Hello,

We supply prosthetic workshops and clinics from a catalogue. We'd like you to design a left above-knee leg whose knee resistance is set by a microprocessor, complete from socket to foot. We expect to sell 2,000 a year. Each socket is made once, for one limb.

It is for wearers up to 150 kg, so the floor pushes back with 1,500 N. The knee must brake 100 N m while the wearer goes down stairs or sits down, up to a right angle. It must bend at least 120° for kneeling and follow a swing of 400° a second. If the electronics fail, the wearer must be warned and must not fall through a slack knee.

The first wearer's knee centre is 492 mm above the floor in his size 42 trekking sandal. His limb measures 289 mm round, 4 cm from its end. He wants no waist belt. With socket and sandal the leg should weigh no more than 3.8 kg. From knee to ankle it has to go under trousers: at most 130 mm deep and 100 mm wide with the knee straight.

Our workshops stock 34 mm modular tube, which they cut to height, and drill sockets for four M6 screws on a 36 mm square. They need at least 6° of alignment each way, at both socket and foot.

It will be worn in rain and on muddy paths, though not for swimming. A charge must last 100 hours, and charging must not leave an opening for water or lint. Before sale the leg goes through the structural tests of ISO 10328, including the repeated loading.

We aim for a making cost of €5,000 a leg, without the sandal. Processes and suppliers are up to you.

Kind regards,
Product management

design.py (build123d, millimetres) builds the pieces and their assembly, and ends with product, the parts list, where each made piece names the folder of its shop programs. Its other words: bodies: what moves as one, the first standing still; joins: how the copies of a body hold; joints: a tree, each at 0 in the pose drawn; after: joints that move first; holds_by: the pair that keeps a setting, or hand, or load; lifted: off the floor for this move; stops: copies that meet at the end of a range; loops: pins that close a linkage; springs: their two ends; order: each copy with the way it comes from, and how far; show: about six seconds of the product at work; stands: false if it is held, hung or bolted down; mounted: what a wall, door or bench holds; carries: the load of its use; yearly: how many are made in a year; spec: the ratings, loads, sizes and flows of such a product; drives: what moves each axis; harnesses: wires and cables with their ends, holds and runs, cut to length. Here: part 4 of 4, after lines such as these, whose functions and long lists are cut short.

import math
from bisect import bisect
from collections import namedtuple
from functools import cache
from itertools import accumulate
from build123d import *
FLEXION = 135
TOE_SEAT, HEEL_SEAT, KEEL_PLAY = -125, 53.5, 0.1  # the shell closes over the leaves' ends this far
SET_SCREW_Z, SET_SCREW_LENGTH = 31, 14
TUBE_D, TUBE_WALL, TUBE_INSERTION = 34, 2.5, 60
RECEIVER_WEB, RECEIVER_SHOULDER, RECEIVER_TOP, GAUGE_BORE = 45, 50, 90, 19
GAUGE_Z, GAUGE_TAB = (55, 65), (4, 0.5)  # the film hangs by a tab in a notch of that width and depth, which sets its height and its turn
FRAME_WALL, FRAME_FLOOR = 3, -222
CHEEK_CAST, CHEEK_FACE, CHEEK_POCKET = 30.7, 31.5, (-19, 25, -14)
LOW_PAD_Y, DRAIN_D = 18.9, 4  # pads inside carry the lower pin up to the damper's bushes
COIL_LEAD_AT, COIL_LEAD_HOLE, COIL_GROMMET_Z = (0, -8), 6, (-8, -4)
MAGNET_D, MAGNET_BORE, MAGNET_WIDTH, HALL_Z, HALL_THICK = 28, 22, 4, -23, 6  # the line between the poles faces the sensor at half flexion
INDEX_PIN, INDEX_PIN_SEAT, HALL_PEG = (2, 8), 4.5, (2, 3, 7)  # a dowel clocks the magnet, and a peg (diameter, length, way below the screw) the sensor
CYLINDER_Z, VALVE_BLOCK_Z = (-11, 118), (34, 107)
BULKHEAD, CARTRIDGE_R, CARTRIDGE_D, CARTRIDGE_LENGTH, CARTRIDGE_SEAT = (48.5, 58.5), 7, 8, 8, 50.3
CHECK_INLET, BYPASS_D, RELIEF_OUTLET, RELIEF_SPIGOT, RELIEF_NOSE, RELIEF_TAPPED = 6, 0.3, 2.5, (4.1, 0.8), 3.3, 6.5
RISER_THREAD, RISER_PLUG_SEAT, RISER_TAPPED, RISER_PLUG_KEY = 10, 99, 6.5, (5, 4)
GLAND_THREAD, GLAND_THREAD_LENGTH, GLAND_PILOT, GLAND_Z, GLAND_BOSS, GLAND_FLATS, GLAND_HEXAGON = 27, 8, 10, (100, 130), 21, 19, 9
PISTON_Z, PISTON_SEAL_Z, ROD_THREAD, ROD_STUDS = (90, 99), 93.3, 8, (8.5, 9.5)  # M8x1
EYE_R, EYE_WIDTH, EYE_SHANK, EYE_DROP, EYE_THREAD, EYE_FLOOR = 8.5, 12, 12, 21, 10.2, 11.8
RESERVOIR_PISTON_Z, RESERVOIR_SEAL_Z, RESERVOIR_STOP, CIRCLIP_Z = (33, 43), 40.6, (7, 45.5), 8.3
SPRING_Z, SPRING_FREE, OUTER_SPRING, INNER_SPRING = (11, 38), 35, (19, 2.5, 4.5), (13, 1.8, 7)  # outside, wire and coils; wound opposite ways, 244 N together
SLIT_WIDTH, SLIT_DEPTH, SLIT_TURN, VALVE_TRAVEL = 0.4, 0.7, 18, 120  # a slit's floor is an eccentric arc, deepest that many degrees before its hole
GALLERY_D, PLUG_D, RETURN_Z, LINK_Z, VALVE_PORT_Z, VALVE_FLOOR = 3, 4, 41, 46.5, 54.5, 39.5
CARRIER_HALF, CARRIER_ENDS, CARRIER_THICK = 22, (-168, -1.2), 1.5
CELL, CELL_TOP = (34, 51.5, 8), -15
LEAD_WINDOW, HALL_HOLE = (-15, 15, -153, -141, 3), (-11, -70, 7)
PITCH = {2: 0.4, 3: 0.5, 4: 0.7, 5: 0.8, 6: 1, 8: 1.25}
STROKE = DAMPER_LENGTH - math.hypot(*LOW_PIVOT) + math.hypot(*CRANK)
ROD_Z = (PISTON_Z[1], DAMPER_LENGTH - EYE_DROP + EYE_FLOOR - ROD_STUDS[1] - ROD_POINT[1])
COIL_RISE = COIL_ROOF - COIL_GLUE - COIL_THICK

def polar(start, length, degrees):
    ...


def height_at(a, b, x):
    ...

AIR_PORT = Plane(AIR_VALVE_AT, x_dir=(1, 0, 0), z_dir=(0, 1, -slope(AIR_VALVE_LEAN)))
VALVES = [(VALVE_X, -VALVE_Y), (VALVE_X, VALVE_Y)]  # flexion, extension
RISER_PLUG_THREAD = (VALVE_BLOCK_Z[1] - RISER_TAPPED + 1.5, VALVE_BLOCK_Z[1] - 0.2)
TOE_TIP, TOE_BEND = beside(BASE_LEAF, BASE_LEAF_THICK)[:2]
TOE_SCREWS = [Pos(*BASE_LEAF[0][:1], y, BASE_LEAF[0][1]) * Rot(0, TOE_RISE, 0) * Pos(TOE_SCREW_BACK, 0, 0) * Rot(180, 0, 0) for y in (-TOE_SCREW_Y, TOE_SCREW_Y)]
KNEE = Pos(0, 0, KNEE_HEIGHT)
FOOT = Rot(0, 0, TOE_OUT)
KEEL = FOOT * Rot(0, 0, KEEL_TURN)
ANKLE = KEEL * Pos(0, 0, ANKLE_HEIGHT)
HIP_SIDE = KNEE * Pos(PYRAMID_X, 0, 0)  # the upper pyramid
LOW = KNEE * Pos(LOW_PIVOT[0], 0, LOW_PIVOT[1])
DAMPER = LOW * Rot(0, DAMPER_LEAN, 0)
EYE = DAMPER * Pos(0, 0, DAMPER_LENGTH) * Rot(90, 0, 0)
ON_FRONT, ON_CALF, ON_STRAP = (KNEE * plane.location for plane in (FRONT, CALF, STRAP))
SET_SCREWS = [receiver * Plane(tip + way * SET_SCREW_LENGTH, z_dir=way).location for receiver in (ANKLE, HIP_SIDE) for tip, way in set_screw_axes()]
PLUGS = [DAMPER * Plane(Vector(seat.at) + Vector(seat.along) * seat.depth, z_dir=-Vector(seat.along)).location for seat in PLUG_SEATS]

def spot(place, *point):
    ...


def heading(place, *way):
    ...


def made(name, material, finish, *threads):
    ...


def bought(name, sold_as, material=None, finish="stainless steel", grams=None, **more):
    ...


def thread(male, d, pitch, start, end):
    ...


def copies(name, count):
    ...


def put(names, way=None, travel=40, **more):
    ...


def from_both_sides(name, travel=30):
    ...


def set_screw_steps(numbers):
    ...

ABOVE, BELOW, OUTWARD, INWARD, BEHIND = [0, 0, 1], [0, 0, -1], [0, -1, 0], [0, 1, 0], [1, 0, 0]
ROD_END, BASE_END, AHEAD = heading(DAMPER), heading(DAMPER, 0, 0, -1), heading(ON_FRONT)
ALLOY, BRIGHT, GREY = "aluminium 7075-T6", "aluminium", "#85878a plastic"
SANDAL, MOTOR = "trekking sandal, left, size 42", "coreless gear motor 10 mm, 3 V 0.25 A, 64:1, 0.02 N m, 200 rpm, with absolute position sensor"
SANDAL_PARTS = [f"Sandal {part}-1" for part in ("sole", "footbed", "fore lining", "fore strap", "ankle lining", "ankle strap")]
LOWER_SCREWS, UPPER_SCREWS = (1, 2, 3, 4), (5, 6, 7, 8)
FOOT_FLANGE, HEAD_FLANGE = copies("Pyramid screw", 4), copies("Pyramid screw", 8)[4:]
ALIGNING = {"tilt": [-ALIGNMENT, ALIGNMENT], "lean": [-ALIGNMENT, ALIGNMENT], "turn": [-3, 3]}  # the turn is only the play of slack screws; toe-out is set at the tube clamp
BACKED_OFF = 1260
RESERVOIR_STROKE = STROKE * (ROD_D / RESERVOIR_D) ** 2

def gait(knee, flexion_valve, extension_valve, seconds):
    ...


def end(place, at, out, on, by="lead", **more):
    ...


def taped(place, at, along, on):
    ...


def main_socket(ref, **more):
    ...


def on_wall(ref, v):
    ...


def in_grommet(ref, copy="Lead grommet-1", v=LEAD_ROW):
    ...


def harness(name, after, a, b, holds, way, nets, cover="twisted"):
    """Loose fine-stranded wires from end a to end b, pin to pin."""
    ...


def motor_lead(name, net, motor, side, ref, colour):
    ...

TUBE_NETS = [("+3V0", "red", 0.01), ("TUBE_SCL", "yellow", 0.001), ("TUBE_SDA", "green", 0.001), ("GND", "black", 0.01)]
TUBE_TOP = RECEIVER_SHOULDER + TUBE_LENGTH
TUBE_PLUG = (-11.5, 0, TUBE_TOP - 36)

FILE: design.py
HARNESSES = [
    motor_lead("Flexion motor lead", "FLEX", "Valve motor-1", -1, "J3", "grey"),
    motor_lead("Extension motor lead", "EXT", "Valve motor-2", 1, "J6", "blue"),
    harness("Cell lead", "Cell-1", end(ON_FRONT, (7, CELL_TOP - CELL[1], CARRIER_THICK + CELL[2] / 2), (0, -1, 0), "Cell-1", row=OUTWARD, pitch=1), main_socket("J1"), {}, [15],
            [("CELL", "red", 0.6), ("NTC", "yellow", 0.001), ("GND", "black", 0.6)]),
    harness("Angle sensor lead", "Board screw-2", end(KNEE, (-7, CHEEK_CAST - HALL_THICK / 2, HALL_Z), (-1, 0, 0), "Angle sensor-1", row=ABOVE, pitch=1), main_socket("J2"),
            {"wall": taped(ON_FRONT, (-17, -48, -FRAME_WALL - 1), (0.3, -1, 0), "Shin frame-1"), "window": in_grommet("J2", "Sensor grommet-1", HALL_HOLE[1])}, [39, "wall", 26, "window", 15],
            [("+3V0", "red", 0.002), ("KNEE", "white", 0.001), ("GND", "black", 0.002)]),
    harness("Coil lead", "Coil screw-2", end(ON_CALF, (*COIL_LEAD_AT, COIL_RISE), (0, 0, -1), "Charging coil-1", row=INWARD, pitch=1), main_socket("J5"),
            {"side": taped(LOW, (0, LOW_PAD_Y - 1.2, -17), (1, 0, 0), "Shin frame-1"), "wall": on_wall("J5", -168), "window": in_grommet("J5")},
            [43, "side", 43, spot(LOW, -19, 10, -12), "wall", 28, "window", 12], [("COIL_A", "brown", 0.4), ("COIL_B", "grey", 0.4)], "sleeve"),
    # With the tube out, this plug hangs 45 mm below the neck. It is joined there and the cap is pressed in; the spare length then lies in a turn on the cap.
    harness("Knee cable", "Coil screw-2", end(ANKLE, TUBE_PLUG, (0, 0, 1), "Tube-1", "PicoBlade 4", row=INWARD, mates="Tube cable.b", after="@foot"), main_socket("J4"),
            {"cap": {"by": "Tube cap-1", "at": spot(ANKLE, 0, 0, TUBE_TOP), "along": ABOVE, "after": "@foot"}, "floor": taped(KNEE, (0.7 - TUBE_D / 2, -8, FRAME_FLOOR + 19), (0, 1, 1), "Shin frame-1"),
             "wall": on_wall("J4", -166), "window": in_grommet("J4")},
            [41, "cap", 77, *(spot(ANKLE, *polar((0, 0), 13, turn), TUBE_TOP + 7) for turn in (20, -40, -100)), "floor", 34, "wall", 26, "window", 12], TUBE_NETS),
    harness("Tube cable", "Gauge board screw-2", {"board": "Gauge board-1", "ref": "J1"}, end(ANKLE, TUBE_PLUG, (0, 0, -1), "Tube-1", "PicoBlade 4", row=INWARD, mates="Knee cable.a", after="@foot"), {},
            [120, *(spot(ANKLE, *polar((0, 0), 10, 180 + 90 * k), RECEIVER_TOP + 14 + 5 * k) for k in range(1, 5))], TUBE_NETS),  # it reaches 35 mm out of the tube, and then lies coiled in it
    harness("Bridge lead", "Gauge board screw-2", end(ANKLE, (1.3 - GAUGE_BORE / 2, 0, GAUGE_Z[1] + 3), (0, 0, 1), "Gauge film-1", row=heading(ANKLE, 0, 1, 0), pitch=0.9), {"board": "Gauge board-1", "ref": "J2"}, {},
            [58, spot(ANKLE, 0, 0, RECEIVER_TOP), spot(ANKLE, 3.5, 0, RECEIVER_TOP + 15)],
            [(net, colour, 0.001) for net, colour in (("MOMENT_P", "yellow"), ("MOMENT_N", "white"), ("+3V0", "red"), ("GND", "black"), ("LOAD_P", "green"), ("LOAD_N", "blue"))]),
]

product = {
    "name": "Microprocessor knee leg",
    "yearly": 2000,
    "pieces": {
        **made("Inner socket", "PA12", "#cfc0b8 plastic"),
        **made("Socket frame", "PA12", "#1d1d21 plastic"),
        **made("Socket anchor", "stainless steel 304", "stainless steel"),
        **made("Bolt sleeve", "stainless steel 303", "stainless steel"),
        **made("Flexion pad", "foam", "#424246 plastic"),
        **made("Strap", "acetal (POM)", "#232327 plastic"),
        **made("Strap plate", "stainless steel 304", "stainless steel"),
        **made("Strap lug", "stainless steel 304", "stainless steel"),
        **made("Adapter block", ALLOY, BRIGHT),
        **made("Pyramid", "stainless steel 420", "stainless steel"),
        **made("Knee head", ALLOY, BRIGHT),
        **made("Knee cap", "ASA", GREY),
        **made("Bearing spacer", "stainless steel 303", "stainless steel"),
        **made("Axle", "bearing steel 100Cr6", "chrome"),
        **made("Pivot cap", "aluminium 6061-T6", "#a2a3a5 paint"),
        **made("Lower pin", "stainless steel 420", "stainless steel"),
        **made("Upper pin", "stainless steel 420", "stainless steel"),
        **made("Pivot cup", "stainless steel 303", "stainless steel"),
        **made("Bumper", "TPU", "black rubber"),
        **made("Flexion stop", "TPU", "black rubber"),
        **made("Shin frame", "aluminium A356", "#505355 paint"),
        **made("Tube clamp", ALLOY, "#55575a paint"),
        **made("Tube", ALLOY, BRIGHT),
        **made("Tube cap", "silicone", "black rubber"),
        **made("Tube receiver", ALLOY, BRIGHT),
        **made("Cylinder", ALLOY, BRIGHT, thread(False, GLAND_THREAD, 1, CYLINDER_Z[1], CYLINDER_Z[1] - GLAND_THREAD_LENGTH - 0.5)),
        **made("Gland", ALLOY, BRIGHT, thread(True, GLAND_THREAD, 1, CYLINDER_Z[1] - GLAND_THREAD_LENGTH, CYLINDER_Z[1] - 2)),
        **made("Piston", ALLOY, BRIGHT, thread(False, ROD_THREAD, 1, *PISTON_Z)),
        **made("Piston rod", "stainless steel 420", "stainless steel", thread(True, ROD_THREAD, 1, ROD_Z[0] - ROD_STUDS[0], ROD_Z[0] - 1.5), thread(True, ROD_THREAD, 1, ROD_Z[1] + ROD_STUDS[1], ROD_Z[1] + 1.5)),
        **made("Rod eye", ALLOY, BRIGHT, thread(False, ROD_THREAD, 1, (0, -EYE_DROP, 0), (0, EYE_THREAD - EYE_DROP, 0))),
        **made("Reservoir piston", ALLOY, BRIGHT),
        **made("Reservoir spring", "stainless spring steel 301", "stainless steel"),
        **made("Inner spring", "stainless spring steel 301", "stainless steel"),
        **made("Spring cap", ALLOY, BRIGHT),
        **made("Riser plug", "stainless steel 303", "stainless steel", thread(True, RISER_THREAD, 1, *RISER_PLUG_THREAD)),
        **made("Valve spool", "stainless steel 420", "stainless steel"),
        **made("Valve sleeve", "stainless steel 420", "stainless steel"),
        **made("Motor seal", "silicone", "black rubber"),
        **made("Motor hood", "aluminium 6061-T6", BRIGHT),
        **made("Carrier", "PC-ABS", "black plastic"),
        **made("Lead grommet", "silicone", "black rubber"),
        **made("Sensor grommet", "silicone", "black rubber"),
        **made("Coil grommet", "silicone", "black rubber"),
        **made("Lid gasket", "foam", "black rubber"),
        **made("Carrier lid", "PC-ABS", "#3c3e40 plastic"),
        **made("Main board", "FR4", "green"),
        **made("Gauge board", "FR4", "green"),
        **made("Coil housing", "PC-ABS", "black plastic"),
        **made("Outer protector", "ASA", GREY),
        **made("Inner protector", "ASA", GREY),
        **made("Closure", "aluminium 6061-T6", BRIGHT),
        **made("Shin shield", "ASA", "#b0a59b plastic"),
        **made("Knee pad", "rubber EPDM", "#303034 plastic"),
        **made("Ankle cuff", "ASA", GREY),
        **made("Cuff ring", "ASA", "#b4b4b6 plastic"),
        **made("Foot cap", "ASA", "#d2ba9c plastic"),
        **made("Foot shell", "rubber NR", "#cbb192 plastic"),
        **made("Foot sole", "rubber NR", "#cbb192 plastic"),
        **made("Foot adapter", ALLOY, BRIGHT),
        **made("Pressure plate", "stainless steel 304", "stainless steel"),
        **made("Forefoot leaf", "alloy steel 42CrMo4", "black paint"),
        **made("Heel leaf", ALLOY, "black paint"),
        **made("Base leaf", "stainless spring steel 301", "stainless steel"),
        **made("Heel cushion", "rubber NR", "#d8c878 plastic"),
        **bought("Sandal sole", SANDAL, "rubber", "#3d3e41 plastic", 190, prop=True),
        **bought("Sandal footbed", SANDAL, "foam", "#ddd5c6 plastic", 20, prop=True),
        **bought("Sandal fore lining", SANDAL, "fabric", "#2e2e32 plastic", 10, prop=True),
        **bought("Sandal fore strap", SANDAL, "leather", "#c2ac8e plastic", 20, prop=True),
        **bought("Sandal ankle lining", SANDAL, "fabric", "#2e2e32 plastic", 25, prop=True),
        **bought("Sandal ankle strap", SANDAL, "leather", "#c2ac8e plastic", 30, prop=True),
        **bought("Liner", "transfemoral seal-in liner with two sealing lips, silicone, stock size 28", "silicone", "#b9b7b4 plastic", 220),
        **bought("Needle bearing", "drawn cup needle bearing HK1210, 12 x 16 x 10", "bearing steel 100Cr6", "bright steel", 4.6),
        **bought("Thrust washer", "ptfe thrust washer 12.2 x 20 x 1", "PTFE", "white plastic", 0.4),
        **bought("Spool washer", "ptfe thrust washer 4.5 x 7.5 x 1", "PTFE", "white plastic", 0.06),
        **bought("Bush", "wrapped composite bush 10 x 12 x 12", "steel with bronze and PTFE lining", "tin-plated steel", 3.1),
        **bought("Guide bush", "sintered bronze bush 10 x 16 x 16", "sintered bronze", "bronze", 12.9),
        **bought("Flanged bush", "flanged composite bush 12 x 14 x 7, flange 20", "steel with bronze and PTFE lining", "tin-plated steel", 3.3),
        **bought("Circlip", "bore circlip DIN 472 23 x 1.2, groove 24.1 x 1.3, stainless", "stainless spring steel", grams=1.3, flexible=True),
        **bought("Pin circlip", "bore circlip DIN 472 10 x 1, groove 10.4 x 1.1, stainless", "stainless spring steel", grams=0.26, flexible=True),
        **bought("Check valve", "press-in ball check valve cartridge 8 x 8, 280 bar, opens at 0.1 bar, 5 l/min at 1.5 bar", "stainless steel", grams=2.8),
        **bought("Bypass check valve", f"press-in ball check valve cartridge 8 x 8 with a screened {BYPASS_D} mm bypass orifice, 280 bar, 5 l/min at 1.5 bar", "stainless steel", grams=2.8),
        **bought("Relief valve", "screw-in pressure relief valve cartridge M8x1, opens at 200 bar", "stainless steel", grams=2.4, threads=[thread(True, CARTRIDGE_D, 1, RELIEF_NOSE, CARTRIDGE_LENGTH)]),
        **bought("Gallery plug", "expander sealing plug 4 x 4, 345 bar", "stainless steel", grams=0.4),
        **bought("Sealing ring", "flat sealing ring DIN 7603 5 x 9 x 1, aluminium", "aluminium", BRIGHT, 0.1),
        **bought("Air valve", "one-way expulsion valve for suction sockets, 12 mm, with release button", "PA6", "#d8d4cf plastic", 1),
        **bought("Wiper", "rod wiper 10 x 16 x 3/4, NBR", "rubber NBR", "#8d8d8d plastic", 0.4),
        **bought("Bore seal", "ORING 21x2", finish="black rubber"),
        **bought("Rod seal", "PTFE-capped NBR rod seal for a groove 10 x 15 x 2.2, ISO 7425-2, 400 bar", "rubber NBR", "black rubber", 0.3),
        **bought("Piston seal", "PTFE-capped NBR piston seal for a groove 25 x 20 x 2.2, ISO 7425-1, 400 bar", "rubber NBR", "black rubber", 0.5),
        **bought("Relief seal", "ORING 4x1", finish="black rubber"),
        **bought("Reservoir seal", "ORING 18x2", finish="black rubber"),
        **bought("Spool seal", "ORING 4x1", finish="black rubber"),
        **bought("Sleeve seal", "ORING 7x1", finish="black rubber"),
        **bought("Post seal", "ORING 3.5x1", finish="black rubber"),
        **bought("Sound vent", "self-adhesive splash-proof acoustic vent, polyester mesh, 9 mm", "PET", "black plastic", 0.02),
        **bought("Valve motor", MOTOR, "steel", "nickel", 11),
        **bought("Valve motor shaft", MOTOR, "steel", "steel", 0.6),
        **bought("Ring magnet", "ring magnet 28 x 22 x 4, magnetised across, with an index notch between its poles, neodymium", "neodymium", "nickel", 7),
        **bought("Index pin", "ISO2338 2x8"),
        **bought("Angle sensor", "linear Hall sensor in a potted housing with a locating peg, 3 V 2 mA, three leads", "PBT-GF30", "black plastic", 2, threads=[thread(False, 3, 0.5, 0, HALL_THICK)]),
        **bought("Gauge film", "strain gauge film, two full bridges of 5 kilohm on polyimide, six leads", "polyimide", "#c87820 plastic", 0.2),
        **bought("Charging coil", "inductive charging receiver coil 24 x 3 in a ferrite pot with centre hole, 5 V 0.5 A, leads", "copper and ferrite", "copper", 5),
        **bought("Charger magnet", "disc magnet 10 x 5, neodymium N45", "neodymium", "nickel", 3),
        **bought("Cell", "lithium polymer pouch cell 803450, 3.7 V, 1500 mAh, with protection board and thermistor, leads", "foil pouch, lithium polymer", "silver foil", 28),
        **bought("Set screw", f"ISO4026 M8x{SET_SCREW_LENGTH}", finish="zinc steel"),  # 45H, at 15 N m
        **bought("Socket bolt", "ISO4762 M6x25"),
        **bought("Ankle bolt", "ISO4762 M6x25", finish="zinc steel"),  # 10.9, at 11 N m
        **bought("Clamp screw", "ISO4762 M5x16", finish="zinc steel"),  # 10.9, at 7 N m
        **bought("Hood screw", "ISO4762 M2x6"),
        **bought("Gauge board screw", "ISO4762 M2x5"),
        **bought("Axle screw", "ISO7380 M5x12"),
        **bought("Strap screw", "ISO7380 M4x10"),
        **bought("Filler screw", "ISO7380 M5x6"),
        **bought("Coil screw", "ISO7380 M3x6"),
        **bought("Stop screw", "ISO7380 M3x8"),
        **bought("Pyramid screw", "ISO10642 M5x12", finish="zinc steel"),  # 10.9, at 6 N m
        **bought("Toe screw", "ISO7380 M4x5", finish="zinc steel"),  # 10.9
        **bought("Pin screw", "ISO10642 M4x10", finish="blackened steel"),
        **bought("Lid screw", "ISO10642 M3x8"),
        **bought("Sensor screw", "ISO10642 M3x10"),
        **bought("Cap screw", "ISO10642 M3x16"),
        **bought("Closure screw", "ISO10642 M3x12"),
        **bought("Board screw", "ISO4762 M2x4"),
        **bought("Shield screw", "ISO7380 M3x6"),
        **bought("Strap insert", "INSERT M4x4", finish="brass"),
        **bought("Shield insert", "INSERT M3x4", finish="brass"),
        **bought("Board insert", "INSERT M2x3", finish="brass"),
    },
    "bodies": {
        "socket": ["Liner-1", "Inner socket-1", "Socket frame-1", "Adapter block-1"],
        "foot": [*SANDAL_PARTS, "Foot shell-1", "Foot sole-1", "Base leaf-1", "Forefoot leaf-1", "Heel leaf-1", "Heel cushion-1", "Pressure plate-1", *copies("Toe screw", 2), *copies("Ankle bolt", 4),
                 "Foot adapter-1", "Pyramid-1", *FOOT_FLANGE, "Foot cap-1", "Ankle cuff-1", "Cuff ring-1"],
        "shin": ["Tube receiver-1", "Gauge film-1", "Gauge board-1", *copies("Gauge board screw", 2), "Tube-1", "Tube cap-1", "Shin frame-1", "Tube clamp-1", *copies("Clamp screw", 2), "Bumper-1",
                 "Flexion stop-1", *copies("Stop screw", 2), "Angle sensor-1", "Sensor screw-1", "Axle-1", *copies("Pivot cap", 2), *copies("Axle screw", 2), "Lower pin-1", *copies("Pivot cup", 2),
                 *copies("Pin screw", 2), "Carrier-1", "Lead grommet-1", "Sensor grommet-1", "Cell-1", "Main board-1", *copies("Board screw", 2), "Lid gasket-1", "Carrier lid-1", *copies("Lid screw", 3),
                 *copies("Post seal", 3), "Sound vent-1", "Charging coil-1", "Charger magnet-1",
                 "Coil housing-1", "Coil grommet-1", *copies("Coil screw", 2), "Outer protector-1", "Inner protector-1", *copies("Closure", 2), *copies("Closure screw", 2), "Shin shield-1",
                 *copies("Shield screw", 2), *copies("Shield insert", 2), *copies("Board insert", 2), "Knee pad-1"],
        "head": ["Knee head-1", "Pyramid-2", *HEAD_FLANGE, *copies("Needle bearing", 2), *copies("Thrust washer", 2), "Bearing spacer-1", "Knee cap-1", *copies("Cap screw", 2), "Ring magnet-1",
                 "Index pin-1", "Upper pin-1", "Pin circlip-1"],
        "damper": ["Cylinder-1", *copies("Flanged bush", 2), "Check valve-1", "Bypass check valve-1", "Relief valve-1", "Relief seal-1", *copies("Gallery plug", 4), "Riser plug-1", "Sealing ring-1", "Filler screw-1", "Gland-1",
                   "Guide bush-1", "Bore seal-1", "Rod seal-1", "Wiper-1", "Reservoir spring-1", "Inner spring-1", "Spring cap-1", "Circlip-1", *copies("Spool washer", 2), *copies("Valve motor", 2), "Motor hood-1",
                   *copies("Hood screw", 2), *copies("Valve sleeve", 2), *copies("Sleeve seal", 2), *copies("Motor seal", 2)],
        "rod": ["Piston rod-1", "Piston-1", "Piston seal-1", "Rod eye-1", "Bush-1"],
        "reservoir piston": ["Reservoir piston-1", "Reservoir seal-1"],
        "flexion spool": ["Valve spool-1", "Spool seal-1", "Valve motor shaft-1"],
        "extension spool": ["Valve spool-2", "Spool seal-2", "Valve motor shaft-2"],
        **{f"set screw {k}": [f"Set screw-{k}"] for k in LOWER_SCREWS + UPPER_SCREWS},
    },
    # Screws have a locking patch; the rod's studs, the motors and the gland go in with thread locker.
    "joins": [
        ["Foot sole-1", "Sandal footbed-1", "rests"],  # the straps hold the sandal on
        ["Foot sole-1", "Foot shell-1", "glue"], ["Heel cushion-1", "Base leaf-1", "glue"], ["Heel cushion-1", "Heel leaf-1", "glue"],
        ["Foot cap-1", "Foot shell-1", "snap"], ["Ankle cuff-1", "Foot cap-1", "glue"], ["Cuff ring-1", "Ankle cuff-1", "glue"],
        ["Tube-1", "Tube receiver-1", "glue"], ["Gauge film-1", "Tube receiver-1", "glue"], ["Shin frame-1", "Tube-1", "clamp"], ["Tube clamp-1", "Shin frame-1", "clamp"],
        ["Tube cap-1", "Tube-1", "press"], ["Bumper-1", "Shin frame-1", "press"], *[[f"{use} grommet-1", "Shin frame-1", "press"] for use in ("Lead", "Sensor", "Coil")],
        *[[part, "Knee head-1", "press"] for part in (*copies("Needle bearing", 2), *copies("Thrust washer", 2), "Index pin-1")], ["Ring magnet-1", "Knee head-1", "glue"],
        *[[part, "Cylinder-1", "press"] for part in (*copies("Flanged bush", 2), *copies("Valve sleeve", 2), "Check valve-1", "Bypass check valve-1")],
        *[[plug, "Cylinder-1", "crimp"] for plug in copies("Gallery plug", 4)],  # a ball expands each in its hole
        ["Guide bush-1", "Gland-1", "press"], ["Wiper-1", "Gland-1", "press"], ["Bush-1", "Rod eye-1", "press"],
        ["Cell-1", "Carrier-1", "glue"],  # by a pull-tab tape, so that it can be changed
        ["Carrier-1", "Shin frame-1", "glue"], ["Charging coil-1", "Coil housing-1", "glue"], ["Charger magnet-1", "Coil housing-1", "glue"], ["Sound vent-1", "Carrier lid-1", "glue"],
        ["Knee pad-1", "Outer protector-1", "glue"],  # to one half only, so that the halves part
        *[[insert, host, "press"] for name, count, host in (("Board insert", 2, "Carrier-1"), ("Shield insert", 2, "Carrier lid-1"), ("Strap insert", 3, "Socket frame-1"))
          for insert in copies(name, count)],  # knurled, and pressed in hot
        ["Liner-1", "Inner socket-1", "rests"],  # suction below its lips holds it: 0.1 bar gives 110 N
        *[[part, "Socket frame-1", "glue"] for part in ("Socket anchor-1", *copies("Bolt sleeve", 4))],  # bedded in epoxy, which cures with the bolts tight
        ["Inner socket-1", "Socket frame-1", "glue"], ["Air valve-1", "Inner socket-1", "glue"], ["Flexion pad-1", "Socket frame-1", "glue"],
    ],
    "joints": [
        {"name": "socket alignment", "type": "ball", "on": "socket", "moves": "head", "at": spot(HIP_SIDE, 0, 0, 0), "axis": ABOVE,
         "range": ALIGNING, "after": {f"set screw {k}": BACKED_OFF for k in UPPER_SCREWS}, "holds_by": ["Set screw-5", "Pyramid-2"], "lifted": True},
        {"name": "knee", "type": "hinge", "on": "head", "moves": "shin", "at": spot(KNEE, 0, 0, 0), "axis": OUTWARD, "range": [0, FLEXION], "lifted": True,
         "holds_by": "load"},  # the wearer swings it, and the oil behind a shut valve holds it
        {"name": "foot alignment", "type": "ball", "on": "shin", "moves": "foot", "at": spot(ANKLE, 0, 0, 0), "axis": ABOVE,
         "range": ALIGNING, "after": {f"set screw {k}": BACKED_OFF for k in LOWER_SCREWS}, "holds_by": ["Set screw-1", "Pyramid-1"], "lifted": True},
        {"name": "lower pivot", "type": "hinge", "on": "shin", "moves": "damper", "at": spot(LOW, 0, 0, 0), "axis": INWARD, "range": [-12, 1]},
        {"name": "stroke", "type": "slide", "on": "damper", "moves": "rod", "at": spot(DAMPER, 0, 0, GLAND_Z[0]), "axis": BASE_END, "range": [0, math.ceil(STROKE)]},
        {"name": "reservoir", "type": "slide", "on": "damper", "moves": "reservoir piston", "at": spot(DAMPER, 0, 0, RESERVOIR_PISTON_Z[0]), "axis": BASE_END, "range": [0, round(RESERVOIR_STROKE, 2)], "holds_by": "load"},
        *[{"name": f"{way} valve", "type": "hinge", "on": "damper", "moves": f"{way} spool", "at": spot(DAMPER, *at, VALVE_PORT_Z), "axis": ROD_END, "range": [0, VALVE_TRAVEL]}
          for way, at in zip(("flexion", "extension"), VALVES)],
        *[{"name": f"set screw {k}", "type": "screw", "on": "shin" if k in LOWER_SCREWS else "socket", "moves": f"set screw {k}", "at": spot(place, 0, 0, 0), "axis": heading(place),
           "pitch": PITCH[8], "range": [0, BACKED_OFF]} for k, place in enumerate(SET_SCREWS, 1)],
    ],
    "loops": [{"between": ["rod", "head"], "at": spot(EYE, 0, 0, 0), "axis": INWARD}],
    "stops": [{"joint": "knee", "at": 0, "between": ["Knee head-1", "Bumper-1"]}, {"joint": "knee", "at": FLEXION, "between": ["Knee head-1", "Flexion stop-1"]}],
    "springs": [{"copy": spring, "from": ["damper", spot(DAMPER, 0, 0, SPRING_Z[0])], "to": ["reservoir piston", spot(DAMPER, 0, 0, SPRING_Z[1])]} for spring in ("Reservoir spring-1", "Inner spring-1")],
    # The wearer's hip moves the knee; the only motors set the valves.
    "drives": [{"joint": f"{way} valve", "by": [f"Valve motor-{k}", f"Valve motor shaft-{k}"], "rated": 0.02, "peak": 0.04, "speed": 1200} for k, way in enumerate(("flexion", "extension"), 1)],
    "harnesses": HARNESSES,
    "order": [
        {"group": "gland", "steps": [put("Gland-1"), put("Rod seal-1", BASE_END), put("Guide bush-1", BASE_END), put("Wiper-1", ROD_END), put("Bore seal-1", BASE_END)]},
        {"group": "rod", "steps": [put("Piston rod-1"), put("Piston-1", BASE_END), put("Piston seal-1", BASE_END), put("@gland", ROD_END, 90), put("Rod eye-1", ROD_END), put("Bush-1", OUTWARD)]},
        {"group": "reservoir piston", "steps": [put("Reservoir piston-1"), put("Reservoir seal-1", ROD_END)]},
        *[{"group": f"sleeve {k}", "steps": [put(f"Valve sleeve-{k}"), put(f"Sleeve seal-{k}", BASE_END)]} for k in (1, 2)],
        *[{"group": f"spool {k}", "steps": [put(f"Valve spool-{k}"), put(f"Spool seal-{k}", BASE_END)]} for k in (1, 2)],
        {"group": "head", "steps": [put("Knee head-1"), put("Needle bearing-1", OUTWARD), put("Bearing spacer-1", INWARD, 60), put("Needle bearing-2", INWARD), put("Index pin-1", INWARD),
                                    put("Ring magnet-1", INWARD), *from_both_sides("Thrust washer"), put("Pyramid-2", ABOVE), put(HEAD_FLANGE, ABOVE)]},
        {"group": "relief valve", "steps": [put("Relief valve-1"), put("Relief seal-1", BASE_END)]},
        {"group": "damper", "steps": [
            put("Cylinder-1"), put(["Check valve-1", "Bypass check valve-1"], ROD_END, 80), put("@relief valve", ROD_END, 80),
            *[put(f"Gallery plug-{k}", heading(place), 15) for k, place in enumerate(PLUGS, 1)], *[put(f"@sleeve {k}", ROD_END, 80) for k in (1, 2)],
            put("@reservoir piston", BASE_END, 60), put(["Reservoir spring-1", "Inner spring-1"], BASE_END, 60), put("Spring cap-1", BASE_END), put("Circlip-1", BASE_END), *from_both_sides("Flanged bush"),
            put("@rod", ROD_END, 50), *[put(f"@spool {k}", ROD_END, 150) for k in (1, 2)], put(copies("Spool washer", 2), ROD_END, 120),
            *[put([f"Valve motor-{k}", f"Valve motor shaft-{k}"], ROD_END, 120) for k in (1, 2)],
            put("Riser plug-1", ROD_END), put("Sealing ring-1", BASE_END), put("Filler screw-1", BASE_END), put(copies("Motor seal", 2), ROD_END, 90), put("Motor hood-1", ROD_END, 90), put(copies("Hood screw", 2), ROD_END),
            put("@head", ABOVE), put("Upper pin-1", OUTWARD), put("Pin circlip-1", OUTWARD)]},
        {"group": "lid", "steps": [put("Carrier lid-1"), put(copies("Shield insert", 2), AHEAD), put("Sound vent-1", AHEAD), put(copies("Post seal", 3), heading(ON_FRONT, 0, 0, -1))]},
        {"group": "charge receiver", "steps": [put("Coil housing-1"), *[put(part, heading(ON_CALF, 0, 0, -1)) for part in ("Charging coil-1", "Charger magnet-1")]]},
        {"group": "sensor tube", "steps": [put("Tube receiver-1"), put("Gauge film-1", ABOVE), put("Gauge board-1", ABOVE), put(copies("Gauge board screw", 2), ABOVE), put("Tube-1", ABOVE)]},
        {"group": "shell", "steps": [put("Foot shell-1"), put("Foot sole-1", BELOW)]},
        {"group": "cuff", "steps": [put("Foot cap-1"), put("Ankle cuff-1", ABOVE), put("Cuff ring-1", ABOVE)]},
        {"group": "foot", "steps": [
            put("Foot adapter-1"), put("Pyramid-1", ABOVE), put(FOOT_FLANGE, ABOVE), put("Forefoot leaf-1", BELOW), put("Heel leaf-1", BELOW), put("Pressure plate-1", BELOW), put(copies("Ankle bolt", 4), BELOW),
            put("Heel cushion-1", BELOW), put("Base leaf-1", BELOW), put(copies("Toe screw", 2), heading(KEEL * TOE_SCREWS[0])), put("@shell", heading(FOOT, -0.8, 0, -0.6), 200),
            put("@sensor tube", ABOVE), *set_screw_steps(LOWER_SCREWS), put("@cuff", ABOVE, 180), put("Tube cap-1", ABOVE)]},
        {"group": "socket", "steps": [
            put("Socket frame-1"), put(copies("Strap insert", 3), heading(ON_STRAP)), put("Socket anchor-1", ABOVE, 340), put(copies("Bolt sleeve", 4), BELOW), put("Adapter block-1", BELOW), put(copies("Socket bolt", 4), BELOW),
            put("Inner socket-1", ABOVE, 330), put("Air valve-1", heading(AIR_PORT.location)), put("Flexion pad-1", BEHIND), put("Strap-1", heading(ON_STRAP)), put(["Strap plate-1", "Strap lug-1"], heading(ON_STRAP)),
            put(copies("Strap screw", 3), heading(ON_STRAP))]},
        put("Shin frame-1"), put("Bumper-1", ABOVE), put("Flexion stop-1", BEHIND), put(copies("Stop screw", 2), BEHIND),
        put("Angle sensor-1", path=[[0, -HALL_PEG[1] - 1, 0], [0, 0, 60]]), put("Sensor screw-1", INWARD), put("Tube clamp-1", BELOW),
        put("Carrier-1", AHEAD), put(copies("Board insert", 2), AHEAD), put("Main board-1", AHEAD), put(copies("Board screw", 2), AHEAD), put("@charge receiver", heading(ON_CALF)), put(copies("Coil screw", 2), heading(ON_CALF)),
        put("Coil grommet-1", heading(ON_CALF, 0, 0, -1), 10),
        put("@damper", ROD_END, 220), put("Axle-1", OUTWARD, 90), put("Lower pin-1", OUTWARD, 70), *from_both_sides("Pivot cup"), *from_both_sides("Pin screw"),
        put("@foot", BELOW, 80), put(copies("Clamp screw", 2), INWARD), put("Knee cap-1", ABOVE), put(copies("Cap screw", 2), ABOVE), put("@socket", ABOVE), *set_screw_steps(UPPER_SCREWS),
        put(["Lead grommet-1", "Sensor grommet-1"], AHEAD), put("Cell-1", AHEAD), put("Lid gasket-1", AHEAD), put("@lid", AHEAD), put(copies("Lid screw", 3), AHEAD),
        put("Outer protector-1", OUTWARD, 60), put("Inner protector-1", INWARD, 60), *from_both_sides("Pivot cap"), *from_both_sides("Axle screw"),
        put(copies("Closure", 2), BEHIND), put(copies("Closure screw", 2), BEHIND), put("Shin shield-1", [-1, 0, 0]), put(copies("Shield screw", 2), AHEAD), put("Knee pad-1", [-1, 0, 0]),
        put(SANDAL_PARTS, in_place="opened"), put("Liner-1", ABOVE, 330),
    ],
    "show": [gait(15, 82, 30, 0.5), gait(0, 82, 80, 0.5), gait(0, 0, 0, 0.2), gait(65, 22, 0, 0.7), gait(0, 82, 32, 0.7), gait(90, 78, 0, 1.3), gait(FLEXION, 0, 0, 0.9), gait(0, 0, 0, 1.4)],
    # The floor pushes back with the weight of a wearer of 150 kg.
    "carries": [{"on": ["Base leaf-1"], "newtons": 1500, "way": ABOVE}],
    "stands": False,
    "mounted": ["Inner socket-1"],  # on the wearer's limb
    "spec": {
        "grams": 3800,
        "volts": 3.7,
        "run_hours": 100,
        "mates": [["Adapter block-1", "holes 36"]],
        "loads": [{"joint": "knee", "newton_metres": 100}, {"in": "Cylinder-1", "bar": 200},
                  {"on": "Forefoot leaf-1", "newtons": 1500, "way": ABOVE, "at": spot(KEEL, TOE_SEAT, 0, height_at(TOE_TIP, TOE_BEND, TOE_SEAT))}],
        # The bypass stays open beside the shut extension valve: 0.2 l/min at 20 bar
        "flows": [{"of": "oil", "bar": 200, "in": spot(DAMPER, -8, 0, chamber), "out": spot(DAMPER, -7, 0, LINK_Z), "open": {valve: 0}, "shut": {valve: VALVE_TRAVEL}, "bore": 2}
                  for valve, chamber in (("flexion valve", BULKHEAD[1] + 5), ("extension valve", GLAND_Z[0] - 0.5))],
    },
}
